**Model engine car: product brief**

**Who and why**
- Adults who like engines and want to build one, then watch it work indoors, without fuel.
- Sold through museum shops and model dealers.

**What it is**
- A screw-together metal model of a veteran car. It carries a moving replica of a single-cylinder four-stroke engine, turned electrically, and drives along as the engine runs.

**What it must do**
- One switch starts everything. Speed 0.05 to 0.2 m/s on a smooth floor.
- The engine turns at 75 rpm or less, so the eye can follow it.
- Piston stroke at least 20 mm; valve movement at least 1.5 mm; each valve opens once in two crank turns.
- Piston and valves can be seen when the car is picked up and its underside is turned to the viewer.
- It steers by its own hand wheel, keeps its course when released, and turns within a 2.2 m circle. Forcing the hand wheel at full lock breaks nothing.
- It runs 2.5 hours on a charge, and recharges within 3 hours from any 5 V USB supply.

**Limits**
- At most 380 mm long, 200 mm wide and 170 mm high, at any steering angle.
- At most 2 kg.
- A hand resting on the seat with 50 N does no damage.
- Indoor use, 10 to 30 °C.

**Building it**
- The buyer uses hexagon keys and small spanners. Pressing and soldering are done before packing.

**Volume and cost**
- 400 kits a year.
- Factory cost at most €600 a kit.
- Tooling at most €30,000 in total, recovered over the first two years.
- Processes and suppliers are open.

---

## What the brief comes down to

I measure z forward, y up and x across the car, with the flywheel on the left (+x).

At the 2 kg limit the car weighs 20 N. With 50 N on the seat, near mid-wheelbase, each wheel carries (20 + 50) / 4 = 17.5 N. There is no combustion, so the engine's pieces carry only motor torque, belt pull and light springs. That allows aluminium for nearly everything, even the crankshaft. Steel or brass throughout would be about three times as heavy and break the mass limit.

## A lying engine between two rails

From its foot to the rim of the cam pulley, the engine measures 43 + 138.9 + 16.5 = 198 mm. Standing upright it would exceed the 170 mm height by itself. I lay it down with the cylinder pointing forward, the crankshaft across the car and 52 mm ahead of the rear axle.

The frame is two rails with cross members and no floor beneath the engine, so the mechanism is open from below. A 14 x 23 mm window in the cylinder's underside shows the piston; facing left, it would show it only with the car also tipped to one side. The piston's side thrust falls on the window's long edges, where it sinks just 0.02 mm further than in the full bore. On its wheels, the car hides that window beneath it; I accept this because the brief asks for the view in the hand.

The crankshaft's end is wide, so the rails step outward toward the tail. A hollow in the left rail leaves 3.1 mm beside the pulley cap's screws, enough to pass the 2.3 mm drive belt edgewise.

## From one small motor to the wheels

An N20 gear motor gives 200 rpm at 3 V. Its 12-tooth pinion drives a 48-tooth flywheel, so the crank turns at 50 rpm. A belt on 14 and 25 teeth turns the axle at 28 rpm. On 82 mm tyres that is 28 / 60 x 0.258 m = 0.12 m/s.

A direct gear pair from crank to axle would need an axle gear of about 72 mm pitch diameter over their 56.5 mm spacing, leaving under 5 mm above the floor. The belt pulley's 45 mm flanges leave 18.5 mm. The belt is a stock 42-tooth XL, 7.9 mm wide.

The flywheel is pressed on the drive pulley's hub, so drive power goes straight from flywheel to belt. The crankshaft only moves the engine. Even if it took the motor's whole 0.6 W at 50 rpm, that is 0.115 Nm, about 1 MPa in its 8 mm end. It runs in two 12 x 18 x 4 mm ball bearings.

## Four strokes at a speed the eye can follow

A 12 mm throw gives a 24 mm stroke in a 22 mm bore. The lobes lift 2 mm; 0.1 mm of lash leaves 1.9 mm at the valve. At the top of its stroke the piston stays 1.9 mm from a fully open valve, so a wrongly timed engine cannot strike itself.

The camshaft lies 138.9 mm from the crank. Two gears at 2 to 1 over that distance would need a 185 mm cam gear, higher than the car may be. A 3 mm pitch timing belt on 16 and 32 teeth does it with small pulleys. Two guide wheels press on its back. Their stands swing up to 15 degrees, which takes up the slack of a belt of fixed length.

## Steering that stays where it is put

A rack or plain drag link would let the wheels turn the hand wheel back. I use an M10 screw with 1.5 mm pitch. Its lead angle is about 3 degrees, so friction locks it. A nut block on it moves 5 mm each way and pulls two links on 16.5 mm arms: asin(5 / 16.5) = 17.6 degrees of lock. Through the 32 and 12-tooth gears this takes 1.25 turns of the hand wheel each way. The arms trail the kingpins, so the thread is left hand to make the car follow the hand.

At full lock the nut block meets solid stops. The hand wheel is therefore held only by a wave washer: 30 N x 0.3 x (6.5 + 2.5) mm gives about 0.08 Nm before it slips.

## Soft springs with a hard stop

Each leaf spring is one acetal moulding. Steel would mean cutting, bending and joining four leaves for each of 1,600 springs a year. Acetal should not carry a leaning hand, so pads on the frame meet the spring screws' heads after 1.5 mm of travel. Shackles let the springs change length, and shoulder screws leave the pivots free when tight.

## Current for an afternoon

The motor takes 0.2 A and the two lamps about 0.02 A. For 2.5 hours that is 0.55 Ah, or 0.69 Ah from a cell aged to 80%. I choose a 700 mAh pouch cell, in a tray behind the grille. A linear charger set to 0.35 A sheds (5 − 3.7) x 0.35 = 0.46 W, and (5 − 3) x 0.35 = 0.7 W with an empty cell at 3 V. At 0.26 A the board under its closed bonnet would stay cooler, but charging would take too long.

## Making 400 sets a year

- **Frame, crankcase halves, head and seat** are investment cast in A356. Milling the frame would start from a block of about 4 kg. Pressure-casting dies for five such shapes would overrun the tooling budget; wax dies suit this volume. They need shapes that draw from the die, and holes are machined afterwards.
- **Wheels, pulleys, crankshaft, camshaft, cylinder and piston** are turned from 6061, then milled. Toothed pulleys have one end open for the cutter, closed by a screwed disc.
- **Beam, knuckles, brackets and grille** are milled from 6061, with rounded inside corners.
- **Links, sills, dash and stands** are laser cut, needing no tooling.
- **Bonnet and cowl** are folded from 1 mm 5052. Their screw holes are oversize for the scatter of the bends.
- **Axles** are stainless steel; valves and starter pinion are brass.
- **Leaf springs and tyres** are the only moulded pieces. One design of each, and one wheel, serves all four corners.

Belts, bearings, motor, cell, mitre gears and screws are bought.

## Order of assembly

Groups with press fits or solder arrive joined. The rod closes round the crank pin, the case halves, each with its bearing, close on the crankshaft, and the cylinder slides over the piston with its window toward the car's underside. Head, camshaft, pulleys and timing belt follow; then a stand is swung in until the belt is taut.

The engine goes into the frame. The drive belt is looped over the loose rear axle, and the axle hung on its springs. The rear spring screws pass 3 mm holes and are tightened last, once the belt is taut. Front axle, seat and steering come next. The bonnet is held just above its place while its leads are plugged in. Wheels go on last.

## Check against the brief

- **Size:** met; about 335 x 174 x 146 mm at full lock, within 380 x 200 x 170.
- **Mass:** met at the 1.5 kg design mass; 15% more would still be 1.73 kg of the 2 allowed. To be confirmed by weighing.
- **One switch:** missed for now; it is meant to feed both motor and lamps, but the board's circuit, with the charger and the sockets for charging and leads, has still to be worked out. The model doesn't have them.
- **Speed:** met by ratio at 0.12 m/s, between 0.05 and 0.2; an estimated 0.10 as the cell runs down, and 0.17 if a full cell's 4.2 V reached the motor.
- **Engine speed:** met at 3 V, with 50 rpm of the 75 allowed. Not shown for a full cell: 4.2 V at the motor would give 70, and a fast motor could pass 75, so the board's circuit must hold it near 3 V.
- **Stroke, valve movement and timing:** met; 24 mm for 20, 1.9 mm for 1.5, 2 to 1.
- **View from below:** met for valves and piston. The piston's window faces down and ends at z = 93 + 73 + 11.5 = 177.5 mm; the nearest cross member, the bridge under the head, begins at 195 mm and leaves it clear. The valves' springs and caps, at 212 to 227 mm, show between the bridge's end at 201 and the front cross member at 249.5.
- **Holding course:** to be tested. The 3 degree lead angle locks the screw, but play in the thread and the link pivots still lets the wheels wander slightly; if the course suffers, both need closer fits.
- **Turning circle:** to be tested. Geometry gives 1.8 m, but the solid rear axle and parallel steering arms make the tyres scrub and will widen it. Past 2.2 m, one rear wheel must be freed from the axle.
- **Forced hand wheel:** to be tested; the slipping torque depends on friction. Should the gears suffer, a weaker wave washer is needed.
- **Running time:** to be tested; 0.7 / 0.22 = 3.2 hours when new. The car is rated at 2.5 hours and 0.22 x 3.7 = 0.81 W; at 1.5 W the cell's 0.7 x 3.7 = 2.6 Wh would last only 1.7 hours.
- **Charging time:** missed for now, because the charger and its socket have still to be worked out; then to be tested. At 0.35 A, 700 / 350 is 2 hours, and the tapering end adds an estimated 0.4 to 0.9, which makes 2.4 to 2.9. At 0.26 A it would be 2.7 hours before tapering and 3.1 to 3.6 in all, past the limit. Even 2.9 is close to it, and the charger sheds up to 0.7 W, so the warm test below must run at this current and time a full charge. A USB-C socket needs two 5.1 kΩ resistors to work with any supply.
- **50 N on the seat:** to be tested. The stub axle's 2.2 mm neck would see about 125 MPa if it took all the bending. A hand at the seat's edge puts 26 N on a wheel and makes that 186, against a yield of about 240 for 303 stainless; if the neck bends, it needs a larger thread.
- **Indoor use:** to be tested at 30 °C while charging, when the board is warmest; if it overheats, a switching charger must replace the linear one. At 10 °C such cells charge normally.
- **Tools:** met for 1.5, 2 and 2.5 mm keys and small spanners; thread lock, and a little glue for the starter pinion, lamps and lead sleeve, are needed besides.
- **Cost and tooling:** not costed. Wax dies, laser cutting, stock belts and repeated pieces serve them, but quotes must be set against €600 a kit and €30,000 of tooling before release.

Other points stay open. There is no drive clutch, so the car moves whenever the engine runs, and pushing it by hand drives the motor backward through its gears. If a push test harms them, the axle pulley needs a slipping hub. No capacitor lies across the motor's brushes, so radio noise must be measured on the first samples, and one added if it is too strong.

design.py (build123d, millimetres) builds the pieces and their assembly, and ends with product, the parts list, where each made piece names the folder of its shop programs. Its other words: bodies: what moves as one, the first standing still; joins: how the copies of a body hold; joints: a tree, each at 0 in the pose drawn; stops: copies that meet at the end of a range; loops: pins that close a linkage; couples: gears, screws, belts and cables; followers: pushed along until they touch; springs: their two ends; cables: drawn only; order: each copy with the way it comes from, and how far; show: about six seconds of the product at work; stands: false if it is held, hung or bolted down; yearly: how many are made in a year; spec: the ratings, loads, sizes and flows of such a product. Part 1 of 3:

FILE: design.py
"""Metal kit car with a motor-driven single-cylinder engine."""
import math
from functools import cache

from build123d import *


X, Y, Z = Vector(1, 0, 0), Vector(0, 1, 0), Vector(0, 0, 1)
SIDES = (-1, 1)
PITCH = {1.6: 0.35, 2: 0.4, 2.5: 0.45, 3: 0.5, 4: 0.7, 10: 1.5}
CLEAR = {1.6: 1.8, 2: 2.2, 2.5: 2.7, 3: 3.2}
TIGHT, SLIP, PLAY, SPLIT_PLAY = 0.03, 0.03, 0.05, 0.1  # on the shaft: knurled press fits, seats pushed on by hand, running fits and split bearings
KEY, KEY_DEPTH, KEY_PILOT = 1.5, 2, 2.8  # hexagon sockets that hold round pieces while they are screwed up
UP, DOWN = (Align.CENTER, Align.CENTER, Align.MIN), (Align.CENTER, Align.CENTER, Align.MAX)
CUT = Mode.SUBTRACT

# Frame and suspension
REAR_Z, WHEELBASE, TYRE_D, RIM_D = 41, 250, 82, 66
FRONT_Z = REAR_Z + WHEELBASE
RAIL_X, RAIL_W, RAIL_LO, RAIL_HI = 51.75, 6.5, 13, 21.5
KICK, KICK_FROM, KICK_TO, TAIL_Z, NOSE_Z = 10, 131, 113, 5, 329  # the rails rise and spread toward the tail
HORN_X, TAIL_X, HORN_W, LUG_W = 39.5, 55.5, 7, 2.5
CROSS_Z, CROSS_W, REAR_CROSS_Z, REAR_CROSS_TOP, BRIDGE_Z = 249.5, 6.5, 22.5, 28, 198
EYE_Z, EYE_Y, SPRING_H, SHACKLE, SHACKLE_T = 30, 6, 4.6, 9, 2.5
PIVOT_L, PIVOT_HOLE, PIVOT_FLOAT = 10, 3.1, 0.5  # the springs hang on 3 mm shoulder screws, which leave them free when tight
BUMP, BOLT_HEAD_H, BELT_GAP = 1.5, 2.3, 2.2  # axle travel up to the pads, spring screw's head with its washer, and the rails' hollow for the drive belt
FRONT_SEAT, REAR_SEAT, SPRING_BOLT = 3, 11, 3.5
HUB_X, HUB_L, AXLE_D, SPOKES, SIPES = 65, 13.5, 5, 12, 24
BLOCK_X, BLOCK_L, AXLE_SEAT = 52, 10, 10.99
FLUTE, FLUTE_W, FLUTE_Z = [(-23, -7.7), (0, -8.8), (23, -7.7)], 2.5, 2.7  # in the axle beam
DRIVE_PIN, PIN_X = 2, 66.2

# Steering
KINGPIN_X, ARM, LINK_X, LINK_Y, LINK_T, LOCK = 55, 16.5, 3.5, -2, 2.5, 5
WORM_Y, WORM_Z, WORM_D, NUT_W = 4, 284.5, 10, 13
STEER_M, STEER_PINION, STEER_GEAR, STEER_ANGLE = 0.7, 12, 32, -30
BRACKET_X, BRACKET_T, MITRE_TEETH, MITRE_BACK = 26.5, 4.5, 20, 9
RAKE, COLUMN_L, COLUMN_D, GUIDE_FROM, GUIDE_L = 40, 88, 6, 9.1, 16
BRACKET_FOOT, CLUTCH_GAP, CLUTCH_D, INNER_PIN = 4, 0.8, 16, 4

# Engine, from the middle of the crankshaft
ENGINE_Y, CRANK_Z, CAM_Z = 22, 93, 138.9
THROW, ROD_L, BORE, ROD_W, ROD_BOLT, WEB_D = 12, 76, 22, 6, 6.5, 44
CASE_R, CASE_X, WALL, NECK_Y, DECK, BEARING_X, MAIN_SEAT = 34.5, 20, 3, 27, 52, 14, 17.99
BOLT_LUG, STAND_X, STAND_T, FOOT_Z = 8, 25, 4, -43
FLANGE_D, FLANGE_T, FLANGE_PCD, HEAD_Z, HEAD_T, HEAD_PCD = 54, 3, 48, 98, 8, 40
WINDOW_X, WINDOW_Z, TOP_FINS_Z, PORT_X, PORT_Z = 17.5, 73, 85.6, 28, 104.5
TOWER_X, TOWER_W, TOWER_Y, CAP_BOLT, CAP_T, CAP_H = 17, 6, 7.5, 5.2, 2.5, 5.5
VALVE_X, ROOF, GUIDE_TOP, BASE_R, LIFT, LASH, NOSE_R, LOBE_W = 5, 101, 119, 5, 2, 0.1, 2, 4
CRANK_TURN, PEAK = 40, 110  # the crank stands so far past bottom dead centre; exhaust and inlet are fully open so far before and after top dead centre
LOBES = {s: (180 + CRANK_TURN - s * PEAK) / 2 for s in SIDES}  # degrees past full lift: exhaust, inlet
PLUG_Y, PLUG_HEX = 8.5, 6
MODULE, FLY_TEETH, STARTER_TEETH, STARTER_ANGLE, SHIFT, BACKLASH = 1.5, 48, 12, 7.5, 0.3, 0.1
CRANK_TEETH, PUMP_TEETH, PUMP_ANGLE, GEAR_X, GEAR_W, PUMP_W = 22, 13, 237, 25, 4, 4.8
FLY_X, FLY_W, MOTOR_X, MOTOR_PLATE, COVER_BOLT, COVER_H = 29, 5, 24.3, 2.7, 14.5, 9.5
XL = dict(pitch=5.08, land=0.254, back=0.8, tooth=[(1.28, 0), (0.69, 1.27)], groove=(0.8, 1.75, 25))  # ISO 5296 XL
HTD = dict(pitch=3, land=0.38, back=0.85, tooth=[(0.9, 0), (0.78, 0.7), (0.35, 1.12)], groove=(0.95, 1.25, 12))  # HTD 3M
DRIVE_TEETH, AXLE_TEETH, DRIVE_BELT, DRIVE_X, DRIVE_W = 14, 25, 42, 39, 8.6
TIMING_TEETH, CAM_TEETH, TIMING_BELT, TIMING_X, TIMING_W = 16, 32, 117, 35.5, 5
IDLER_Y, IDLER_Z, IDLER_D, IDLER_L = 16.5, 62.5, 12.5, 12
STAND_SWING, STAND_SET = 15, 13

# Body
SILL_T, SEAT_X, SEAT_FOOT, PAN_Y, FLOOR_T = 5, 48.5, 3, 54, 2
SHEET, BONNET_X, BONNET_Y, BONNET_R, BONNET_Z, GRILLE_Z, GRILLE_T = 1, 33.5, 69, 6, 251, 319, 6
DASH_Z, DASH_T, COWL_Y, SCREEN_Z, SCREEN_T, GLASS_T = 230, 6, 42, 264, 4, 1.5
LAMP_X, LAMP_Y, TRAY_Y, TRAY_L, TRAY_H, MIRROR_Y, ARM_T = 44, 46, 32, 44, 9, 62, 2.5
TRAY_W, LID_T, LID_RIB = 57, 2, 1
BOARD_Z, BOARD_L, BOARD_FRONT, BOARD_BACK, BOARD_T, BOARD_GAP = 294, 48, -17, 31, 1.6, 5
BOARD_HOLES, SWITCH_AT, SOCKET_AT = [(x, y) for x in (-20, 20) for y in (-13, 13)], (-7, -11), (8, -11)
SHEET_HOLE, RELIEF, NEST = 2.7, 0.4, 0.15
COWL_X = BONNET_X + SHEET + NEST
SWITCH_PINS, SWITCH_LEGS, SWITCH_HOLE = (-2, 0, 2), (-4.1, 4.1), 0.9
PLUG_ROW, PLUGS = 25, {"lamp 1": (-18, 1.5), "motor": (-6, 2.5), "cell": (7, 2), "lamp 2": (18, 1.5)}  # behind the cell tray: place and pitch of the JST ZH, XH and PH sockets
LEAD_Z, LEAD_HOLE, TIE_X, GROMMET_HOLE = 301, (12, 53.5), 3, 8
BUSH_BORE, BUSH_D = 10, 12  # the motor's JST XHP-2 plug, 7.3 x 5.7 and 9.3 over its corners, passes the lead bush


def at(point, way, turn=0):
    """A place whose z axis points the given way."""
    return Location(Plane(point, Y if abs(way.X) > 0.5 else X, way)) * Rot(0, 0, turn)


def polar(r, angle):
    return r * math.cos(math.radians(angle)), r * math.sin(math.radians(angle))


def ring(d, count, start=0):
    return [polar(d / 2, start + 360 * k / count) for k in range(count)]


def pitch_r(belt, teeth):
    return belt["pitch"] * teeth / (2 * math.pi)


def steps(z, *lengths, edge=0.3):
    """The outline (diameter, z) of a turned piece, from its (diameter, length) steps; both ends are chamfered."""
    points = []
    for d, length in lengths:
        points += [(d, z), (d, z + length)]
        z += length
    (d0, z0), (d1, z1) = points[0], points[-1]
    return [(d0 - 2 * edge, z0), (d0, z0 + edge), *points[1:-1], (d1, z1 - edge), (d1 - 2 * edge, z1)] if edge else points


def eased(points, *diameters, edge=0.3):
    """Chamfers the shoulders of an outline that have these diameters."""
    out = []
    for before, (d, z), after in zip([points[0], *points], points, [*points[1:], points[-1]]):
        rises, falls = (d in diameters and p[1] == z and p[0] < d - 2 * edge for p in (before, after))
        out += [(d - 2 * edge, z), (d, z + edge)] if rises else [(d, z - edge), (d - 2 * edge, z)] if falls else [(d, z)]
    return out


def tip_d(module, teeth, shift):
    return module * (teeth + 2 + 2 * shift)


def blank(teeth, shift, width):
    return steps(0, (tip_d(MODULE, teeth, shift), width), edge=0)


# Places
ENGINE = Pos(0, ENGINE_Y, CRANK_Z)
SPRINGS = [(s, s * x, y, z) for x, y, z in ((HORN_X, FRONT_SEAT, FRONT_Z), (TAIL_X, REAR_SEAT, REAR_Z)) for s in SIDES]
HANGERS = [at((x + s * (HORN_W / 2 + LUG_W), y + EYE_Y, z + EYE_Z), s * X) for s, x, y, z in SPRINGS]
SHACKLES = [at((x, y + EYE_Y, z - EYE_Z), s * X) for s, x, y, z in SPRINGS]
SHACKLE_X = (HORN_W + PIVOT_FLOAT) / 2
SHACKLE_PINS = [p * Pos(u, 0, PIVOT_L - SHACKLE_X) for p in SHACKLES for u in (0, SHACKLE)]
HUBS = [at((s * HUB_X, 0, z), s * X) for z in (FRONT_Z, REAR_Z) for s in SIDES]
LINK_Z, LINK_L = FRONT_Z - ARM, KINGPIN_X - LINK_X
SHAFT_Y, SHAFT_Z = (a + b for a, b in zip((WORM_Y, WORM_Z), polar(STEER_M * (STEER_PINION + STEER_GEAR) / 2, STEER_ANGLE)))
APEX, RAKED = Vector(0.1 + MITRE_BACK - BRACKET_X, SHAFT_Y, SHAFT_Z), Vector(0, *polar(1, RAKE - 90))
COLUMN = at(APEX, RAKED)
GUIDE_BOLTS = [COLUMN * at((-BRACKET_X - BRACKET_T - APEX.X, 0, GUIDE_FROM + t), -X) for t in (3, GUIDE_L - 3)]
BRACKET_BOLTS = [at((s * (BRACKET_X + BRACKET_T / 2), RAIL_LO, CROSS_Z + CROSS_W / 2), -Y) for s in SIDES]
BRACKET_FEET = [at((s * 10, RAIL_HI + BRACKET_FOOT, CROSS_Z + CROSS_W / 2), Y) for s in SIDES]
CASE_LUGS = [(s * y, z) for s in SIDES for y, z in ((30.5, 40.5), (33.5, -18))]
DOWELS = [(s * 30, 46) for s in SIDES]
STAND_HOLES = [(20.5, 46), (20.5, 38)]
STANDS = [at((-STAND_X, 0, 0), -X, 180), at((-STAND_X - STAND_T, *STAND_HOLES[1]), X, STAND_SET) * Pos(*STAND_HOLES[1]).inverse()]
IDLERS = [tuple((p * Pos(IDLER_Y, IDLER_Z)).position)[1:] for p in STANDS]
STARTER = at((0, *polar(MODULE * (FLY_TEETH + STARTER_TEETH) / 2, STARTER_ANGLE)), X, STARTER_ANGLE + 90)
PUMP = polar(MODULE * (CRANK_TEETH + PUMP_TEETH) / 2, PUMP_ANGLE)
FOOT_BOLTS = [at((s * 12, -5, FOOT_Z), -Z) for s in SIDES]
TAIL_BOLTS = [at((s * 5, REAR_CROSS_TOP, REAR_CROSS_Z), Y) for s in SIDES]
HEAD_MOUNT = at((0, -HEAD_PCD / 2, HEAD_Z + HEAD_T), Z)
CAP_BOLTS = [at((s * TOWER_X, t * CAP_BOLT, CAM_Z), Z) for s in SIDES for t in SIDES]
PORTS, PORT_HOLES = [at((s * PORT_X, 0, PORT_Z), s * X) for s in SIDES], [(8 * s, 3.5 * t) for s in SIDES for t in SIDES]
PLUG_SEAT = at((0, PLUG_Y, HEAD_Z + HEAD_T), Z)
CRANK_PLACE, BIG_END = at((0, 0, 0), X, CRANK_TURN), polar(THROW, CRANK_TURN - 90)
ROD_LEAN = math.degrees(math.asin(BIG_END[0] / ROD_L))
ROD_WAY = Vector(0, *polar(1, 90 + ROD_LEAN))
PIN_Z, CAP_TOP = BIG_END[1] + ROD_L * ROD_WAY.Z, CAM_Z - BASE_R - LASH
DRIVE_ANGLE = math.degrees(math.atan2(REAR_Z - CRANK_Z, -ENGINE_Y))
DRIVE_SPAN = math.hypot(ENGINE_Y, CRANK_Z - REAR_Z)
DRIVE_PULLEY, AXLE_PULLEY = at((0, 0, 0), X, DRIVE_ANGLE + 180), at((0, 0, REAR_Z), X, DRIVE_ANGLE)
BELT_LEAN = math.degrees((IDLERS[0][0] + IDLERS[1][0]) / IDLER_Z) / 2  # of the timing belt's wrap on the crank's pulley
TIMING_PULLEY, CAM_PULLEY = at((0, 0, 0), -X, 90 + BELT_LEAN), at((0, 0, CAM_Z), -X, 180 / CAM_TEETH - 90)
DRIVE_PULLEY_ON_CRANK, TIMING_PULLEY_ON_CRANK = (CRANK_PLACE.inverse() * p for p in (DRIVE_PULLEY, TIMING_PULLEY))
CAM_PULLEY_ON_SHAFT = at((0, 0, CAM_Z), X).inverse() * CAM_PULLEY
SILL_Z, SEAT_Z, SILL_Y = (203, 225, 235), (161, 181), RAIL_HI + SILL_T
BONNET_BOLTS = [at((s * HORN_X, RAIL_HI + SHEET, z), Y) for s in SIDES for z in (256, 307)]
GRILLE_BOLTS = [at((s * (BONNET_X + SHEET), y, GRILLE_Z - 4), s * X) for s in SIDES for y in (31, 59)]
SCREEN_BOLTS = [at((s * BONNET_X, y, SCREEN_Z + SCREEN_T / 2), -s * X) for s in SIDES for y in (50, 58)]
DASH_BOLTS = [at((s * (COWL_X + SHEET), y, DASH_Z + DASH_T / 2), s * X) for s in SIDES for y in (46, 54)]
GLASS_BOLTS = [at((s * 46.5, y, SCREEN_Z - GLASS_T), -Z) for s in SIDES for y in (78, 97)]
FLOOR_BOLTS = [at((s * 28, PAN_Y - FLOOR_T, z), -Y) for s in SIDES for z in (160, 183)]
ARM_BOLTS = [at((x, MIRROR_Y, DASH_Z - ARM_T), -Z) for x in (21, 28)]
MIRROR_BOLTS = [at((x, MIRROR_Y, DASH_Z + 2.5), Z) for x in (41, 47)]
HOOTER = at((COWL_X + SHEET, 49, 245), X)
LAMPS = [at((s * LAMP_X, LAMP_Y, GRILLE_Z + GRILLE_T - 1), Z) for s in SIDES]
GROMMETS = [at((s * (BONNET_X + SHEET), LAMP_Y, LEAD_Z), s * X) for s in SIDES]
TRAY = at((0, TRAY_Y, GRILLE_Z - TRAY_L / 2), -Y)
TRAY_BOLTS = [at((s * 23, TRAY_Y + TRAY_H / 2, GRILLE_Z + GRILLE_T), Z) for s in SIDES]
CELL_X, CELL_T, POCKET, CELL_LEADS = -5, 6, 7.1, (23.5, -9)
LID_HOLES = [(23.5, 8), (-20, -18.75)]
BOARD = at((0, BONNET_Y - BOARD_GAP - BOARD_T, BOARD_Z), Y)

# Outlines of the turned pieces, as (diameter, z) or (diameter, z, radius of the arc that ends there)
STUD = [(2.2, 1), (3, 4.5)]  # relief and M3 thread for a lock nut
WHEEL = [(17, 0), (17, 1), *steps(1, (RIM_D, 2), (RIM_D - 4, 7), (RIM_D, 2)), (17, 12), (17, HUB_L)]
SPOKE_DISH = [(10.5, 0), (12.5, 2), (26.5, 2), (28.5, 0)]  # radius and depth of the dish in each face
STUB_AXLE = steps(-5, (3, 4), (2.2, 1), (AXLE_D - PLAY, HUB_L + 0.2), *STUD)
AXLE_HALF, AXLE_STEP = HUB_X + HUB_L - 0.2, BLOCK_X + BLOCK_L - 5
AXLE_END = [(AXLE_D - SLIP, AXLE_HALF - AXLE_STEP), *STUD]
REAR_AXLE = eased(steps(-AXLE_HALF - 5.5, *AXLE_END[::-1], (AXLE_D + 1, 2 * AXLE_STEP), *AXLE_END), AXLE_D - SLIP)
WORM_FROM, WORM_L = -18, 31
WORM = steps(-BRACKET_X - BRACKET_T, (4 - PLAY, BRACKET_T + 0.1), (5.5, BRACKET_X - 0.1 + WORM_FROM), (WORM_D, WORM_L), (7.5, 2.5), (9, 2), (4 + TIGHT, 8.9), (4 - PLAY, BRACKET_T + 0.1))
WORM_PINION = steps(17.5, (tip_d(STEER_M, STEER_PINION, SHIFT), 6), (6.5, 2.9), edge=0)
STOP_X = NUT_W / 2 + LOCK
STEERING_GEAR = steps(STOP_X, (7, 7.5), (tip_d(STEER_M, STEER_GEAR, -SHIFT), 3), (7, 4.4))
CROSS_SHAFT = steps(-BRACKET_X - BRACKET_T, (3 - PLAY, BRACKET_T + 0.1), (3.02, 5.6), (5, BRACKET_X - 5.7 - STOP_X), (4.5, 2 * STOP_X), (4 + TIGHT, 14.9), (3 - PLAY, BRACKET_T + 0.1))
COLUMN_ROD = steps(3.6, (3.02, MITRE_BACK - 3.6), (5 - PLAY, GUIDE_L + 0.2), (COLUMN_D, COLUMN_L - MITRE_BACK - GUIDE_L - 6.2), (4 - PLAY, 6 + CLUTCH_GAP), *STUD)
HAND_WHEEL = [(9, 0), (9, 3), *steps(3, (32, 3)), (10, 6), (10, 6.5)]  # its spigot centres the wave washer
CRANK_END, CRANK_NOSE, SHOULDER_X = DRIVE_X + DRIVE_W - 0.2, TIMING_X + TIMING_W - 0.2, 22.5
MAIN = [(12 - SLIP, SHOULDER_X - BEARING_X + 0.1), (13.5, BEARING_X - 0.1 - 10)]  # journal for a 6701 bearing, and its shoulder
CRANK = eased(steps(-CRANK_NOSE, (8 - SLIP, CRANK_NOSE - SHOULDER_X), *MAIN, (WEB_D, 20), *MAIN[::-1], (10 - SLIP, CRANK_END - SHOULDER_X)), 12 - SLIP)
PISTON = steps(-9, (BORE - 0.15, 12.4), (BORE - 1.5, 0.8), (BORE - 0.15, 1.2), (BORE - 1.5, 0.8), (BORE - 0.15, 1.8))
BARREL = eased(steps(DECK, (FLANGE_D, FLANGE_T), (39, 13), *[(44, 1.8), (37, 2.6)] * 4, *[(53, 1.6), (45, 2)] * 3, (53, 1.6)), 44, 53, edge=0.4)
CAM_END, COLLAR_X = TIMING_X + TIMING_W - 0.2, TOWER_X - TOWER_W / 2 - 0.4
CAM_MIDDLE = [(9, 2.5), (6, COLLAR_X - 2.5 - VALVE_X - LOBE_W / 2), (2 * (BASE_R + LIFT), LOBE_W)]
CAMSHAFT = steps(-CAM_END, (6 - SPLIT_PLAY, CAM_END - COLLAR_X), *CAM_MIDDLE, (6, 2 * VALVE_X - LOBE_W), *CAM_MIDDLE[::-1], (6 - SPLIT_PLAY, TOWER_W + 1.2), (9, 1))
VALVE = steps(-1.2, (8.5, 1.2), (4 - PLAY, CAP_TOP - 7 - ROOF), (1.8, 1), (2.5, 2.5))
VALVE_CAP = steps(-7, (4.8, 4), (9, 3))
PLUG = steps(-5, (4, 3.4), (3, 1.6), (7, 3), (5.5, 3), *[(4, 1.1), (5, 1)] * 3, (2.5, 3))
DRIVE_HUB = steps(SHOULDER_X, (15.5, FLY_X - SHOULDER_X), (16 + TIGHT, FLY_W), (31, 2), (28, DRIVE_X - FLY_X - FLY_W - 2), (2 * (pitch_r(XL, DRIVE_TEETH) - XL["land"]), DRIVE_W))
AXLE_HUB = steps(DRIVE_X - 7, (14, 6), (45, 1), (2 * (pitch_r(XL, AXLE_TEETH) - XL["land"]), DRIVE_W))
TIMING_HUB = steps(SHOULDER_X, (13.5, GEAR_X - SHOULDER_X), (14 + TIGHT, GEAR_W), (18, TIMING_X - GEAR_X - GEAR_W), (2 * (pitch_r(HTD, TIMING_TEETH) - HTD["land"]), TIMING_W))
CAM_HUB = steps(21, (12, TIMING_X - 23), (33, 2), (2 * (pitch_r(HTD, CAM_TEETH) - HTD["land"]), TIMING_W))
AXLE_FLANGE, PULLEY_CAP, CAM_COVER = steps(0, (45, 3)), steps(0, (28, 1.5)), steps(0, (33, 1.5))
TIMING_CAP = steps(0, (19, 1.5))  # keeps the belt on the crank's pulley
GUIDE_WHEEL = steps(0.1, (7, 5.4), (IDLER_D, IDLER_L - 5.6))
HOOTER_BELL = [(6, 0), (6, 5), (14, 12, 9), (14, 12.6)]
LAMP_BOWL = [(8.5, -13), (13 - PLAY, -6, -13), (13 - PLAY, 0), (15, 0), (15, 1)]
HOOTER_MOUTH, LAMP_MOUTH = [(3, 8.5), (11.2, 12.6)], [(5.9, -13), (5.9, -6), (5.1, -6), (5.1, -4), (11.5, 1)]  # the wired LED goes in from behind
FLYWHEEL, STARTER_PINION = blank(FLY_TEETH, -SHIFT, FLY_W), blank(STARTER_TEETH, SHIFT, FLY_W)

CRANK_GEAR, PUMP_GEAR = blank(CRANK_TEETH, -SHIFT, GEAR_W), blank(PUMP_TEETH, SHIFT, PUMP_W)
SET_SCREWS = {"drive": (26.5, 4.5, 3), "axle": (DRIVE_X - 4, 2.5, 3), "timing": (32, 3.5, 5), "cam": (26, 2.5, 3)}  # along the shaft, flat from the axis, screw length


def side(x):
    """Sketch plane for (y, z); it extrudes toward +x."""
    return Plane.YZ.offset(x)


def top_view(y):
    """Sketch plane for (x, z); it extrudes toward -y."""
    return Plane.XZ.offset(-y)

def outline(*corners, mode=Mode.ADD):
    """A polygon; a corner's third number is its radius."""
    face = Face(Wire.make_polygon([c[:2] for c in corners]))
    for corner in corners:
        if len(corner) > 2:
            face = face.fillet_2d(corner[2], [face.vertices().sort_by_distance(corner[:2])[0]])
    add(face, mode=mode)


def both(*corners):
    """Half an outline, and its mirror image."""
    return [*corners, *[(-c[0], *c[1:]) for c in corners[::-1]]]


def discs(centres, d, mode=Mode.ADD):
    with Locations(*centres):
        Circle(d / 2, mode=mode)


def slot(a, b, width, mode=Mode.ADD):
    SlotCenterPoint(((a[0] + b[0]) / 2, (a[1] + b[1]) / 2), b, width, mode=mode)


def block(xs, ys, zs, mode=Mode.ADD):
    with Locations(tuple(sum(v) / 2 for v in (xs, ys, zs))):
        Box(*(abs(v[1] - v[0]) for v in (xs, ys, zs)), mode=mode)


def bosses(places, d, height):
    with Locations(*places):
        Cylinder(d / 2, height, align=UP)


def holes(places, d, depth):
    with Locations(*places):
        Cylinder(d / 2, depth, align=DOWN, mode=CUT)


def tapped(places, d, depth, under=0):
    """Blind threads that start so far under their places, with the tapping drill run on."""
    places = [p * Pos(0, 0, -under) for p in places]
    holes(places, d, depth)
    holes(places, d - PITCH[d], depth + 2 * PITCH[d])


def lathe(points, bore=0, mode=Mode.ADD):
    """Revolves an outline about z."""
    corners = [Vector(d / 2, 0, z) for d, z, *_ in [(bore, points[0][1]), *points, (bore, points[-1][1])]]
    radii = [p[2] if len(p) > 2 else 0 for p in points] + [0, 0]
    edges = []
    for a, b, r in zip(corners, corners[1:] + corners[:1], radii):
        sag = r and r - math.copysign(math.sqrt(r * r - (b - a).length ** 2 / 4), r)
        edges += [Edge.make_three_point_arc(a, (a + b) / 2 + (b - a).normalized().cross(Y) * sag, b) if r else Edge.make_line(a, b)] if a != b else []
    revolve(Face(Wire(edges)), Axis.Z, mode=mode)


def flank(module, teeth, shift, r, backlash=BACKLASH):
    """Half the angle of an involute tooth at the radius r, in degrees."""
    base, involute = module * teeth / 2 * math.cos(math.radians(20)), lambda a: math.tan(a) - a
    thick = module * (math.pi / 2 + 2 * shift * math.tan(math.radians(20))) - backlash
    return math.degrees(thick / (module * teeth) + involute(math.radians(20)) - involute(math.acos(min(base / r, 1))))


def cut_teeth(module, teeth, shift, z, width):
    """Cuts the gaps of a spur gear; a tooth stands on +x."""
    root, tip = module * (teeth / 2 + shift - 1.25), tip_d(module, teeth, shift) / 2 + 0.1
    radii = [root + 0.3 * module + (tip - root - 0.3 * module) * k / 4 for k in range(5)]
    wall = [(r, 180 / teeth - flank(module, teeth, shift, r)) for r in radii]
    left, right = ([polar(r, s * a) for r, a in wall] for s in SIDES)
    with BuildSketch(Plane.XY.offset(z), mode=Mode.PRIVATE) as gaps:
        with BuildSketch(mode=Mode.PRIVATE) as gap:
            with BuildLine():
                Spline(*left)
                Spline(*right)
                ThreePointArc(left[0], (root, 0), right[0])
                Polyline(left[-1], (tip + 1, 0), right[-1])
            make_face()
        with PolarLocations(0, teeth, 180 / teeth):
            add(gap.sketch)
    extrude(gaps.sketch, width, dir=Z, mode=CUT)


def cut_grooves(belt, teeth, z, width):
    """Cuts the grooves of a toothed pulley; a groove lies on +x."""
    r, depth, lean = belt["groove"]
    centre = pitch_r(belt, teeth) - belt["land"] - depth + r
    u, v = polar(r, 90 + lean)
    du, dv = polar(depth + 0.2, lean)
    with BuildSketch(Plane.XY.offset(z), mode=Mode.PRIVATE) as grooves:
        with PolarLocations(centre, teeth):
            Circle(r)
            outline((u, -v), (u + du, -v - dv), (u + du, v + dv), (u, v))
    extrude(grooves.sketch, width, dir=Z, mode=CUT)


def set_screw_place(name):
    z, flat, length = SET_SCREWS[name]
    return at((flat + length, 0, z), X)


def cut_flat(pulley, name):
    """The flat on a shaft under a pulley's set screw."""
    z, flat, _ = SET_SCREWS[name]
    with Locations(pulley):
        block((flat, flat + 3), (-5, 5), (z - 3, z + 3), CUT)


def make_turned(points, bore=0):
    with BuildPart() as piece:
        lathe(points, bore)
    return piece.part


def make_keyed(points, end):
    """A turned piece with a hexagon socket in its lower (-1) or upper (1) end."""
    mouth = at((0, 0, points[-(end > 0)][1]), end * Z)
    with BuildPart() as piece:
        lathe(points)
        holes([mouth], KEY, KEY_PILOT)
        extrude(mouth * hexagon(KEY + 0.04), KEY_DEPTH, dir=-end * Z, mode=CUT)
    return piece.part


# Chassis
@cache
def frame_casting():
    inner, outer, tail_in, tail_out = RAIL_X - RAIL_W / 2, RAIL_X + RAIL_W / 2, TAIL_X - HORN_W / 2, TAIL_X + HORN_W / 2
    hollow = [(tail_in + BELT_GAP, CRANK_Z + 12), (tail_in + BELT_GAP, CRANK_Z - 12), (tail_in, CRANK_Z - 17)]  # the drive belt passes the pulley's cap here
    with BuildPart() as frame:
        with BuildSketch(top_view(RAIL_HI + KICK)):  # rails, front cross member and horns
            outline(*both((outer, CROSS_Z + CROSS_W, 11), (outer, KICK_FROM), (tail_out, KICK_TO), (tail_out, TAIL_Z)))
            outline(*both((inner, CROSS_Z, 4.5), (inner, KICK_FROM), (tail_in, KICK_TO), *hollow, (tail_in, TAIL_Z)), mode=CUT)
            for s in SIDES:
                outline(*[(s * (HORN_X + u * HORN_W / 2), *z) for u, z in ((-1, [CROSS_Z + 1]), (1, [CROSS_Z + 1]), (1, [NOSE_Z, 1]), (-1, [NOSE_Z, 1]))])
        extrude(amount=RAIL_HI + KICK - RAIL_LO)
        with BuildSketch(side(0)):
            run = [(0, NOSE_Z), (0, KICK_FROM), (KICK, KICK_TO), (KICK, TAIL_Z)]
            outline(*[(RAIL_LO + y, z) for y, z in run], *[(RAIL_HI + y, z) for y, z in run[::-1]])
        extrude(amount=tail_out, both=True, mode=Mode.INTERSECT)
        with BuildSketch(top_view(REAR_CROSS_TOP)):  # rear cross member, blended into the rails
            outline(*both(*[(x, REAR_CROSS_Z + z, *r) for x, z, *r in ((tail_in, -3.5, 4), (tail_in, -8), (TAIL_X, -8), (TAIL_X, 8), (tail_in, 8), (tail_in, 3.5, 4))]))
        extrude(amount=REAR_CROSS_TOP - RAIL_LO - KICK)
        with BuildSketch(top_view(RAIL_LO + 4)):  # brace between the horns
            outline(*both((13, 292), (36.5, 313), (36.5, 318), (11.5, 295.5)))
        extrude(amount=4)
        with BuildSketch(Plane.XY.offset(BRIDGE_Z)):  # bridge under the cylinder head, cast in one with the rails
            outline(*both((11, -7), (21, -2), (outer, -2), (outer, 3), (19, 3), (9, -2.5)))
        extrude(amount=3, both=True)
        block((-4.5, 4.5), (-3, 5.5), (CRANK_Z + HEAD_Z + HEAD_T, BRIDGE_Z + 3))
        with BuildSketch(side(inner), side(-outer)):
            outline(*[(y, BRIDGE_Z + z) for z, y in both((3, -2), (20, 11.5), (26, 11.5), (26, RAIL_LO))])
        extrude(amount=RAIL_W)
        for s, x, y, z in SPRINGS:  # spring hangers
            with BuildSketch(side(x + HORN_W / 2), side(x - HORN_W / 2 - LUG_W)):
                outline((y + EYE_Y - 3, z + EYE_Z - 3, 2.9), (y + EYE_Y + 10, z + EYE_Z - 3), (y + EYE_Y + 10, z + EYE_Z + 3), (y + EYE_Y - 3, z + EYE_Z + 3, 2.9))
            extrude(amount=LUG_W)
            block((x - HORN_W / 2, x + HORN_W / 2), (y + SPRING_H + BOLT_HEAD_H + BUMP, y + EYE_Y + 10), (z - 6.5, z + 6.5))  # bump pad over the spring screws
        bosses([at((s * outer, (RAIL_LO + RAIL_HI) / 2, z), s * X) for s in SIDES for z in range(150, 235, 20)], 2.6, 1.2)  # mock rivets
        bosses([at((s * RAIL_X, 11.5, BRIDGE_Z + t * 23), -Y) for s in SIDES for t in SIDES], 2.6, 1.2)
    return frame.part


def make_frame():
    with BuildPart() as frame:
        add(frame_casting())
        holes(HANGERS, PIVOT_HOLE, LUG_W)
        holes([p * Pos(0, 0, -LUG_W - HORN_W) for p in HANGERS], 2, LUG_W)
        holes([p * Pos(SHACKLE, 0, HORN_W / 2) for p in SHACKLES], PIVOT_HOLE, HORN_W)
        holes(BRACKET_BOLTS, CLEAR[2], RAIL_HI - RAIL_LO)
        tapped(BRACKET_FEET, 2.5, 5, BRACKET_FOOT)
        holes([at((s * RAIL_X, RAIL_HI, z), Y) for s in SIDES for z in SILL_Z + SEAT_Z] + [at((x, RAIL_HI, CROSS_Z + CROSS_W / 2), Y) for x in (-24.5, 0)], 2.5, RAIL_HI - RAIL_LO + 15)
        holes([at((46, RAIL_HI, CROSS_Z + 2), Y)], 2.5, RAIL_HI - RAIL_LO)
        holes(BONNET_BOLTS, 2.5, 10)
        holes([at((s * TAIL_X, RAIL_HI + KICK, REAR_Z + t * SPRING_BOLT), Y) for s in SIDES for t in SIDES], CLEAR[2.5], RAIL_HI + KICK - REAR_SEAT)  # for the key that sets the rear axle
        holes(TAIL_BOLTS + [at((s * 18, REAR_CROSS_TOP, REAR_CROSS_Z), Y) for s in SIDES], 2.5, 5)
        holes([ENGINE * HEAD_MOUNT * Pos(0, 0, 2)], CLEAR[2.5], 2)
    return frame.part


def make_leaf_spring():
    radius, main, leaf = 140, 1.8, 0.8  # the four leaves are moulded as one
    with BuildPart() as spring:
        with BuildSketch():
            for k, reach in enumerate((EYE_Z, 23.5, 16.5, 11.5)):
                with BuildSketch(mode=Mode.PRIVATE) as strip:
                    with Locations((0, radius + 4.2)):
                        Circle(radius + main + k * leaf)
                        Circle(radius, mode=CUT)
                    Rectangle(2 * reach, 30, mode=Mode.INTERSECT)
                add(strip.sketch)
            Rectangle(13, SPRING_H, align=(Align.CENTER, Align.MIN))
            discs([(s * EYE_Z, EYE_Y) for s in SIDES], 6.2)
        extrude(amount=3, both=True)
        bosses([Pos(s * EYE_Z, EYE_Y, 0.25 - HORN_W / 2) for s in SIDES], 5.4, HORN_W - 0.5)
        holes([Pos(s * EYE_Z, EYE_Y, HORN_W / 2) for s in SIDES], CLEAR[3], HORN_W)
        holes([at((s * SPRING_BOLT, SPRING_H, 0), Y) for s in SIDES], 3, SPRING_H)  # wide, to line up the axle and tension its belt
        holes([at((0, 0, 0), -Y)], 2.5, 1)  # takes the gate's mark off the seat
    return spring.part


def make_shackle(hole):
    with BuildPart() as shackle:
        with BuildSketch():
            slot((0, 0), (SHACKLE, 0), 5.8)
            discs([(0, 0), (SHACKLE, 0)], hole, CUT)
        extrude(amount=SHACKLE_T)
    return shackle.part


def make_axle_beam():
    tip = KINGPIN_X + 5
    with BuildPart() as beam:
        with BuildSketch():
            outline(*both((14, -11.5, 60), (38, -9), (tip, -9), (tip, -5), (48, -5, 2), (48, 5, 2), (tip, 5), (tip, 9), (44.5, 9, 1), (44.5, FRONT_SEAT), (34, FRONT_SEAT), (32, -3.5, 3), (14, -6, 50)))
        extrude(amount=6, both=True)
        with BuildSketch(top_view(10)):
            outline(*both((26, 3.5, 6), (33, 6), (46, 6), (tip, 4.6, 4.4), (tip, -4.6, 4.4), (46, -6), (33, -6), (26, -3.5, 6)))
        extrude(amount=22, mode=Mode.INTERSECT)
        for s in SIDES:  # flutes
            with BuildSketch(Plane.XY.offset(s * FLUTE_Z)):
                SlotArc(Edge.make_three_point_arc(*FLUTE), FLUTE_W)
            extrude(amount=s * 3, mode=CUT)
        holes([at((s * KINGPIN_X, 9, 0), Y) for s in SIDES], 3, 4)
        holes([at((s * KINGPIN_X, -9, 0), -Y) for s in SIDES], 4, 4)
        tapped([at((s * HORN_X, FRONT_SEAT, t * SPRING_BOLT), Y) for s in SIDES for t in SIDES], 2, 4.5)
    return beam.part


def make_knuckle(s):
    with BuildPart() as knuckle:
        with BuildSketch(top_view(4.9)):
            outline(*[(s * u, *v) for u, *v in ((-4.5, -4.5, 4.4), (HUB_X - KINGPIN_X, -4.5), (HUB_X - KINGPIN_X, 4.5), (-4.5, 4.5, 4.4))])
        extrude(amount=9.8)
        with BuildSketch(side(s * 5)):  # round boss for the stub axle
            Rectangle(12, 12)
            Circle(4.4, mode=CUT)
        extrude(amount=s * 6, mode=CUT)
        with BuildSketch(top_view(LINK_Y - 0.2)):  # steering arm
            slot((0, 0), (0, -ARM), 5.5)
        extrude(amount=4.7 + LINK_Y)
        with BuildSketch(top_view(-4.1)):  # sunk panel under the arm
            slot((0, -7), (0, -12), 3)
        extrude(amount=1, mode=CUT)
        holes([at((0, 4.9, 0), Y)], 4, 9.8)
        holes([at((0, 0, -ARM), Y)], 2, 5)
        tapped([at((s * (HUB_X - KINGPIN_X), 0, 0), s * X)], 3, 5.8)
    return knuckle.part


def wheel_window():
    with BuildSketch() as window:
        Circle(28.5)
        Circle(9.5, mode=CUT)
        root = 1.1 / math.sin(math.pi / SPOKES)  # spokes 2.2 wide
        outline((root, 0), *[(root + u, v) for u, v in (polar(40, s * 180 / SPOKES) for s in SIDES)], mode=Mode.INTERSECT)
        fillet(window.vertices().sort_by(Axis.X)[-2:], 1.6)
        with Locations((root + 1.55 / math.sin(math.pi / SPOKES), 0)):
            outline(*[polar(1.55, s * (90 + 180 / SPOKES)) for s in SIDES], (-6, 3), (-6, -3), mode=CUT)
            Circle(1.55)
    return window.sketch


def make_wheel():
    with BuildPart() as wheel:
        lathe(WHEEL, AXLE_D)
        with BuildSketch(Plane.XZ):
            outline(*[(r, 1 + depth) for r, depth in SPOKE_DISH])
            outline(*[(r, 12 - depth) for r, depth in SPOKE_DISH])
        revolve(axis=Axis.Z, mode=CUT)
        with BuildSketch():
            with PolarLocations(0, SPOKES):
                add(wheel_window())
        extrude(amount=HUB_L, mode=CUT)
        with BuildSketch():  # slot for the drive pin
            SlotOverall(12, DRIVE_PIN + 0.1)
        extrude(amount=2 * (PIN_X - HUB_X), mode=CUT)
    return wheel.part


def make_tyre():
    r, bead, rim = TYRE_D / 2, RIM_D / 2 - 2.7, RIM_D / 2 - 0.7  # moulded 2% under the rim, and stretched on
    with BuildPart() as tyre:
        with BuildSketch(Plane.XZ):
            half = [(bead, 3.5), (rim, 3.5), (rim, 5), (r - 0.7, 5, 4.6), (r, 0.35), (r - 0.5, 0.25)]
            outline(*half, *[(c[0], -c[1], *c[2:]) for c in half[::-1]])
        revolve(axis=Axis.Z)
        for s in SIDES:  # slanted sipes in both shoulders
            with BuildSketch(Plane.XY.offset(s * 1.4)):
                with PolarLocations(r, SIPES):
                    outline((-1, -2.4), (0.2, 0.6), (0.2, 1.6), (-1, -1.4))
            extrude(amount=s * 4, mode=CUT)
    return tyre.part


def make_rear_axle():
    with BuildPart() as axle:
        lathe(REAR_AXLE)
        cut_flat(Rot(0, 0, DRIVE_ANGLE), "axle")
        holes([at((3, 0, s * PIN_X), X) for s in SIDES], DRIVE_PIN - 0.02, 6)
    return axle.part


def make_axle_block():
    with BuildPart() as housing:
        with BuildSketch():
            outline((-8.5, -8.5, 8.4), (REAR_SEAT, -8.5), (REAR_SEAT, 8.5), (-8.5, 8.5, 8.4))
            Circle(4, mode=CUT)
        extrude(amount=BLOCK_L)
        holes([Pos(0, 0, BLOCK_L)], AXLE_SEAT, 5)  # seat of a 685 bearing
        tapped([at((REAR_SEAT, s * SPRING_BOLT, TAIL_X - BLOCK_X), X) for s in SIDES], 2, 4.2)
    return housing.part


def make_pulley(points, bore, belt, teeth, name):
    with BuildPart() as pulley:
        lathe(points, bore)
        cut_grooves(belt, teeth, points[-3][1], points[-1][1] - points[-3][1])
        holes([at((12, 0, SET_SCREWS[name][0]), X)], 3, 12)
        if name == "axle":
            holes([Pos(*p, points[-1][1]) for p in ring(24, 3, 60)], CLEAR[2], DRIVE_W + 1)
    return pulley.part


def make_disc(points, centres, hole, bore=0):
    with BuildPart() as disc:
        lathe(points, bore)
        holes([Pos(*p, points[-1][1]) for p in centres], hole, points[-1][1])
    return disc.part


def make_axle_flange():
    return make_disc(AXLE_FLANGE, ring(24, 3, 60), 2, AXLE_D + 1.5)


def make_pulley_cap():
    return make_disc(PULLEY_CAP, ring(5, 2, 90), CLEAR[2])


# Steering
def make_steering_screw():
    """M10 left hand: the arms trail the kingpins, so the nut must go right for a left turn."""
    lead = PITCH[WORM_D]
    with BuildSketch(Plane.XZ) as section:
        outline((WORM_D / 2 - 0.85, -0.13), (WORM_D / 2 + 0.05, -0.65), (WORM_D / 2 + 0.05, 0.65), (WORM_D / 2 - 0.85, 0.13))
    turn = sweep(section.sketch, Helix(lead, lead, WORM_D / 2, lefthand=True), is_frenet=True)
    with BuildPart() as screw:
        lathe(WORM)
        for k in range(-1, int(WORM_L / lead) + 1):
            add(Pos(0, 0, WORM_FROM + k * lead) * turn, mode=CUT, clean=False)
    return screw.part


def make_gear(points, bore, module, teeth, shift):
    top = [z for d, z in points if d > module * teeth]
    with BuildPart() as gear:
        lathe(points, bore)
        cut_teeth(module, teeth, shift, min(top), max(top) - min(top))
    return gear.part


def make_nut_block():
    shaft = (SHAFT_Y - WORM_Y, SHAFT_Z - WORM_Z)
    low, high = LINK_Y - 2.8 - WORM_Y, LINK_Y - 0.2 - WORM_Y
    with BuildPart() as nut:
        with BuildSketch(side(0)):
            Circle(7)
            slot((0, 0), shaft, 8)  # ear that slides on the cross shaft
            outline((low, LINK_Z - WORM_Z - 3, 1), (high, LINK_Z - WORM_Z - 3), (high, -5.5), (-2, -5.5), (-2, 0), (-7, 0), (low, -4))
            Circle(WORM_D / 2, mode=CUT)
            discs([shaft], 4.6, CUT)
        extrude(amount=NUT_W / 2, both=True)
        holes([at((s * LINK_X, low, LINK_Z - WORM_Z), -Y) for s in SIDES], 3, high - low)
    return nut.part


def make_link():
    with BuildPart() as link:
        with BuildSketch():
            slot((0, 0), (LINK_L, 0), 3.8)
            discs([(0, 0), (LINK_L, 0)], 5.8)
            discs([(0, 0)], 2, CUT)
            discs([(LINK_L, 0)], 3, CUT)
        extrude(amount=LINK_T)
    return link.part


def make_steering_bracket(s):
    with BuildPart() as bracket:
        with BuildSketch(side(s * BRACKET_X)) as plate:
            outline((5.5, 281), (6, 272, 3), (RAIL_HI, CROSS_Z + CROSS_W + 1.5, 3.2), (RAIL_HI, CROSS_Z), (29, CROSS_Z, 2), (35, 261, 3), (23, 279, 5), (7, 288))
            discs([(WORM_Y, WORM_Z)], 11)
            fillet(plate.vertices().sort_by_distance((5.5, 279))[0], 3.2)
            discs([(WORM_Y, WORM_Z)], 4, CUT)
            discs([(SHAFT_Y, SHAFT_Z)], 3, CUT)
        extrude(amount=s * BRACKET_T)
        block((s * BRACKET_X, BRACKET_FEET[s > 0].position.X - s * 3), (RAIL_HI, RAIL_HI + BRACKET_FOOT), (CROSS_Z, CROSS_Z + CROSS_W))
        holes([BRACKET_FEET[s > 0]], CLEAR[2.5], BRACKET_FOOT)
        tapped([BRACKET_BOLTS[s > 0]], 2, 4.5, RAIL_HI - RAIL_LO)
        if s < 0:
            holes(GUIDE_BOLTS, CLEAR[2], BRACKET_T)
    return bracket.part


def make_column_guide():
    with BuildPart() as guide:
        with BuildSketch(Plane.XY.offset(GUIDE_FROM)):
            outline((-BRACKET_X - APEX.X, -4.5), (4.5, -4.5, 4.4), (4.5, 4.5, 4.4), (-BRACKET_X - APEX.X, 4.5))
            Circle(2.5, mode=CUT)
        extrude(amount=GUIDE_L)
        tapped([COLUMN.inverse() * p for p in GUIDE_BOLTS], 2, 4.5, BRACKET_T)
    return guide.part


def make_hand_wheel():
    with BuildPart() as wheel:
        lathe(HAND_WHEEL, 4)
        with BuildSketch() as windows:
            Circle(13)
            Circle(CLUTCH_D / 2 + 0.5, mode=CUT)
            Rectangle(40, 3, mode=CUT)
            Rectangle(3, 40, mode=CUT)
            fillet(windows.vertices(), 1.6)
        extrude(amount=6, mode=CUT)
    return wheel.part

# Engine
@cache
def case_casting(s):
    """The half on the flywheel's side (1) or the timing side (-1)."""
    with BuildPart() as case:
        with BuildSketch(side(0)) as shell:
            Circle(CASE_R)
            outline(*both((NECK_Y, 0), (NECK_Y, DECK - 2, 2)))
            fillet([v for v in shell.vertices() if 15 < v.Y < 30], 8)
        extrude(amount=s * CASE_X)
        fillet(case.faces().sort_by(Axis.X)[-(s > 0)].edges(), 1.5)
        with BuildSketch(Plane.XY.offset(DECK)):  # deck under the cylinder
            Circle(FLANGE_D / 2)
            outline((0, -40), (s * 40, -40), (s * 40, 40), (0, 40), mode=Mode.INTERSECT)
        extrude(amount=-4)
        with BuildSketch(side(s * CASE_X)):  # raised ring, and the swelling under the deck
            Circle(CASE_R - 2)
            outline(*both((11, 0), (11, DECK - 3)))
            Circle(CASE_R - 5.5, mode=CUT)
        extrude(amount=s * 4)
        with BuildSketch(side(0)):  # lugs for the screws and dowels
            for y, z in CASE_LUGS + DOWELS:
                slot((y * 0.85, z if z > 0 else z * 0.85), (y, z), 6.5)
            for t in SIDES:  # webs of the lower lugs
                outline(*[(t * y, z) for y, z in ((32, -5), (36.5, -17), (28, -17))])
        extrude(amount=s * (BOLT_LUG if s > 0 else BOLT_LUG + 3))
        bosses([at((s * (CASE_X - 2), t * y, z), s * X) for t in SIDES for y, z in STAND_HOLES], 6, 2 + (2 if s > 0 else STAND_X - CASE_X))
        block((0, s * 16), (-8.5, -1.5), (FOOT_Z, 2 - CASE_R))  # pad for the engine mount
        with BuildSketch(side(0)):
            Circle(CASE_R - WALL)
            outline(*both((NECK_Y - WALL, 0), (NECK_Y - WALL, DECK - 7, 3)))
        extrude(amount=s * (CASE_X - WALL), mode=CUT)
        holes([Pos(0, 0, DECK)], BORE + 2, 8)
        with BuildSketch(side(s * (CASE_X - WALL))):  # pocket behind the swelling
            outline(*both((8, CASE_R - 2, 2), (8, DECK - 7, 2)))
        extrude(amount=s * 4, mode=CUT)
        bosses([at((s * BEARING_X, 0, 0), s * X)], 24, 7)
        if s > 0:
            with BuildSketch(side(CASE_X - WALL)) as windows:
                Circle(CASE_R - 7)
                Circle(14, mode=CUT)
                Rectangle(80, 5, mode=CUT)
                Rectangle(5, 80, mode=CUT)
                fillet(windows.vertices(), 2)
            extrude(amount=WALL, mode=CUT)
            with BuildSketch(side(CASE_X - WALL)):
                for t in SIDES:
                    outline(*[(t * y, *z) for y, *z in ((23, -21), (27.5, -16), (31, -30, 5), (42, -37, 2), (42, FOOT_Z, 1), (30, FOOT_Z, 2), (26, -33, 4), (16, -28))])
            extrude(amount=7)
            with BuildSketch(Plane(STARTER).offset(MOTOR_X)):  # motor plate, and its root
                outline(*both((18, -7, 4), (18, 3, 3), (12, 16)))
            extrude(amount=MOTOR_PLATE)
            with BuildSketch(Plane(STARTER).offset(MOTOR_X)):
                outline(*both((18, 3), (12, 16)))
                discs([(0, STARTER.position.length)], 2 * CASE_R - 0.2, Mode.INTERSECT)
            extrude(amount=CASE_X - 2 - MOTOR_X)
        else:
            bosses([at((-CASE_X + WALL, *PUMP), -X)], 9, GEAR_X - 0.1 - CASE_X + WALL)
            with BuildSketch(side(-6)):  # spare lug
                outline((-33, 7), (-42, 13.5, 2.8), (-41, 18.5, 2.8), (-26, 20.5))
            extrude(amount=-5)
            with BuildSketch(side(0)):  # raised pad beside it
                Circle(CASE_R + 0.7)
                Circle(CASE_R - 1, mode=CUT)
                outline((0, 0), polar(50, 146), polar(50, 180), mode=Mode.INTERSECT)
            extrude(amount=-8)
        holes([at((s * 30, 0, 0), s * X)], 15.5, 30)
    return case.part


def make_crankcase(s):
    with BuildPart() as case:
        add(case_casting(s))
        holes([at((s * BEARING_X, 0, 0), -s * X)], MAIN_SEAT, 4)  # seat of a 6701 bearing
        holes([at((0, *p), -s * X) for p in CASE_LUGS], CLEAR[3] if s > 0 else 3, BOLT_LUG + 3)
        holes([at((0, *p), -s * X) for p in DOWELS], 3.02 if s > 0 else 2.98, BOLT_LUG + 3)
        tapped([Pos(x, y, DECK) for x, y in ring(FLANGE_PCD, 4, 45) if s * x > 0], 2.5, 4)
        tapped([FOOT_BOLTS[s > 0]], 2.5, 5)
        stand = [at((s * (CASE_X + 2 if s > 0 else STAND_X), t * y, z), s * X) for t in SIDES for y, z in STAND_HOLES]
        if s > 0:
            holes(stand, 2.7, 3)
            plate = STARTER * Pos(0, 0, MOTOR_X + MOTOR_PLATE)
            holes([plate], 4.2, MOTOR_PLATE)  # face of an N20 gear motor
            holes([plate * Pos(t * 4.5, 0) for t in SIDES], CLEAR[1.6], MOTOR_PLATE)
            holes([plate * Pos(t * COVER_BOLT, 0) for t in SIDES], 2, MOTOR_PLATE)
        else:
            tapped(stand, 2.5, 5)
            tapped([at((0.1 - GEAR_X, *PUMP), -X)], 3, 5)
            holes([at((-6, -38.5, 15.5), X)], 2, 5)
    return case.part


def make_crankshaft():
    with BuildPart() as crank:
        lathe(CRANK)
        block((-30, 30), (-30, 30), (-ROD_W / 2 - 0.2, ROD_W / 2 + 0.2), CUT)
        bosses([Pos(0, -THROW, -ROD_W)], 8 - SPLIT_PLAY, 2 * ROD_W)
        cut_flat(DRIVE_PULLEY_ON_CRANK, "drive")
        cut_flat(TIMING_PULLEY_ON_CRANK, "timing")
        tapped([DRIVE_PULLEY_ON_CRANK * Pos(*p, CRANK_END) for p in ring(5, 2, 90)], 2, 5.2)
        tapped([at((0, 0, -CRANK_NOSE), -Z)], 3, 5.5)
    return crank.part


def make_rod():
    with BuildPart() as rod:
        with BuildSketch():
            outline(*both((9, 0), (9, 7, 1), (4, 8.5, 4), (2.5, ROD_L)))
            discs([(0, ROD_L)], 8)
            discs([(0, ROD_L)], 4.03, CUT)
            Circle(4, mode=CUT)
        extrude(amount=ROD_W / 2, both=True)
        tapped([at((s * ROD_BOLT, 0, 0), -Y) for s in SIDES], 2, 4.8)
    return rod.part


def make_rod_cap():
    with BuildPart() as cap:
        with BuildSketch():
            outline(*both((9, 0), (9, -4), (3.8, -4), (3.8, -6.5, 2)))
            Circle(4, mode=CUT)
        extrude(amount=ROD_W / 2, both=True)
        holes([at((s * ROD_BOLT, 0, 0), Y) for s in SIDES], CLEAR[2], 4)
    return cap.part


def make_piston():
    with BuildPart() as piston:
        lathe(PISTON)
        with BuildSketch(Plane.XY.offset(5)):
            SlotOverall(17, ROD_W + 0.6, rotation=90)
        extrude(amount=-14, mode=CUT)
        holes([at((-BORE / 2, 0, 0), -X)], 3.98, 19)  # blind at one end, and closed by the bore at the other, so that the pin can't walk out
    return piston.part


def make_cylinder():
    with BuildPart() as cylinder:
        lathe(BARREL, BORE)
        block((WINDOW_X, 30), (-30, 30), (DECK + FLANGE_T, TOP_FINS_Z), CUT)
        with BuildSketch(side(0)):
            with Locations((0, WINDOW_Z)):
                RectangleRounded(14, 23, 5)
        extrude(amount=30, mode=CUT)
        holes([Pos(*p, HEAD_Z) for p in ring(FLANGE_PCD, 4, 45)], CLEAR[2.5], HEAD_Z - DECK)  # through the top fins too, for the key
        tapped([Pos(*p, HEAD_Z) for p in ring(HEAD_PCD, 4, 45)], 2.5, 5)
    return cylinder.part


@cache
def head_casting():
    with BuildPart() as head:
        bosses([Pos(0, 0, HEAD_Z)], 48, HEAD_T)
        with BuildSketch(Plane.XY.offset(HEAD_Z)):  # port blocks
            outline(*both((PORT_X, -11), (PORT_X, 11), (21, 11), (20, TOWER_Y), (8, 4), (8, -4), (20, -TOWER_Y), (21, -11))[:8])
            mirror(about=Plane.YZ)
        extrude(amount=2 * (PORT_Z - HEAD_Z))
        with BuildSketch(Plane.XY.offset(HEAD_Z)):  # camshaft towers
            with Locations(*[(s * TOWER_X, 0) for s in SIDES]):
                RectangleRounded(TOWER_W, 2 * TOWER_Y, 1)
        extrude(amount=CAM_Z - HEAD_Z)
        with Locations(*[(s * (TOWER_X + TOWER_W / 2 - 0.4), 0, 2 * PORT_Z - HEAD_Z) for s in SIDES]):  # their ribs
            Cone(2.2, 0.2, 14, align=UP)
        bosses([Pos(s * VALVE_X, 0, HEAD_Z) for s in SIDES], 11.5, GUIDE_TOP - HEAD_Z)
        holes([Pos(0, 0, ROOF)], BORE, ROOF - HEAD_Z)
    return head.part


def make_head():
    with BuildPart() as head:
        add(head_casting())
        holes([at((PORT_X, 0, CAM_Z), X)], 6, 2 * PORT_X)
        tapped(CAP_BOLTS, 2, 4.5)
        seats = [at((s * VALVE_X, 0, ROOF), -Z) for s in SIDES]
        holes(seats, 4, GUIDE_TOP - ROOF)
        holes(seats, 6.5, 6)
        holes(PORTS, 4, PORT_X - VALVE_X)
        tapped([p * Pos(*q) for p in PORTS for q in PORT_HOLES], 2, 4)
        holes([Pos(*p, HEAD_Z + HEAD_T) for p in ring(HEAD_PCD, 4, 45)], CLEAR[2.5], HEAD_T)
        holes([HEAD_MOUNT], 2.5, HEAD_T)
        holes([PLUG_SEAT], 4, HEAD_T)
    return head.part


def make_cam_cap():
    with BuildPart() as cap:
        with BuildSketch():
            outline(*both((TOWER_Y, 0), (TOWER_Y, CAP_H, 5)))
            Circle(3, mode=CUT)
        extrude(amount=TOWER_W / 2, both=True)
        with BuildSketch(top_view(CAP_H)):  # seats for the screws' heads
            for s in SIDES:
                slot((s * CAP_BOLT, 0), (s * 9, 0), 4.2)
        extrude(amount=CAP_H - CAP_T, mode=CUT)
        holes([at((s * CAP_BOLT, CAP_T, 0), Y) for s in SIDES], CLEAR[2], CAP_T)
    return cap.part


def lobe(s):
    reach = BASE_R + LIFT - NOSE_R
    lean = math.degrees(math.acos((BASE_R - NOSE_R) / reach))
    (u, v), (p, q) = polar(BASE_R, lean), polar(NOSE_R, lean)
    with BuildSketch() as cam:
        with Locations(Rot(0, 0, LOBES[s] - 90)):
            Circle(BASE_R)
            discs([(reach, 0)], 2 * NOSE_R)
            outline((u, -v), (reach + p, -q), (reach + p, q), (u, v))
    return cam.sketch


def make_camshaft():
    with BuildPart() as shaft:
        lathe(CAMSHAFT)
        for s in SIDES:
            with BuildSketch(Plane.XY.offset(s * VALVE_X)):
                Circle(10)
                add(lobe(s), mode=CUT)
            extrude(amount=LOBE_W / 2, both=True, mode=CUT)
        cut_flat(CAM_PULLEY_ON_SHAFT, "cam")
        tapped([at((0, 0, -CAM_END), -Z)], 3, 5.5)
    return shaft.part
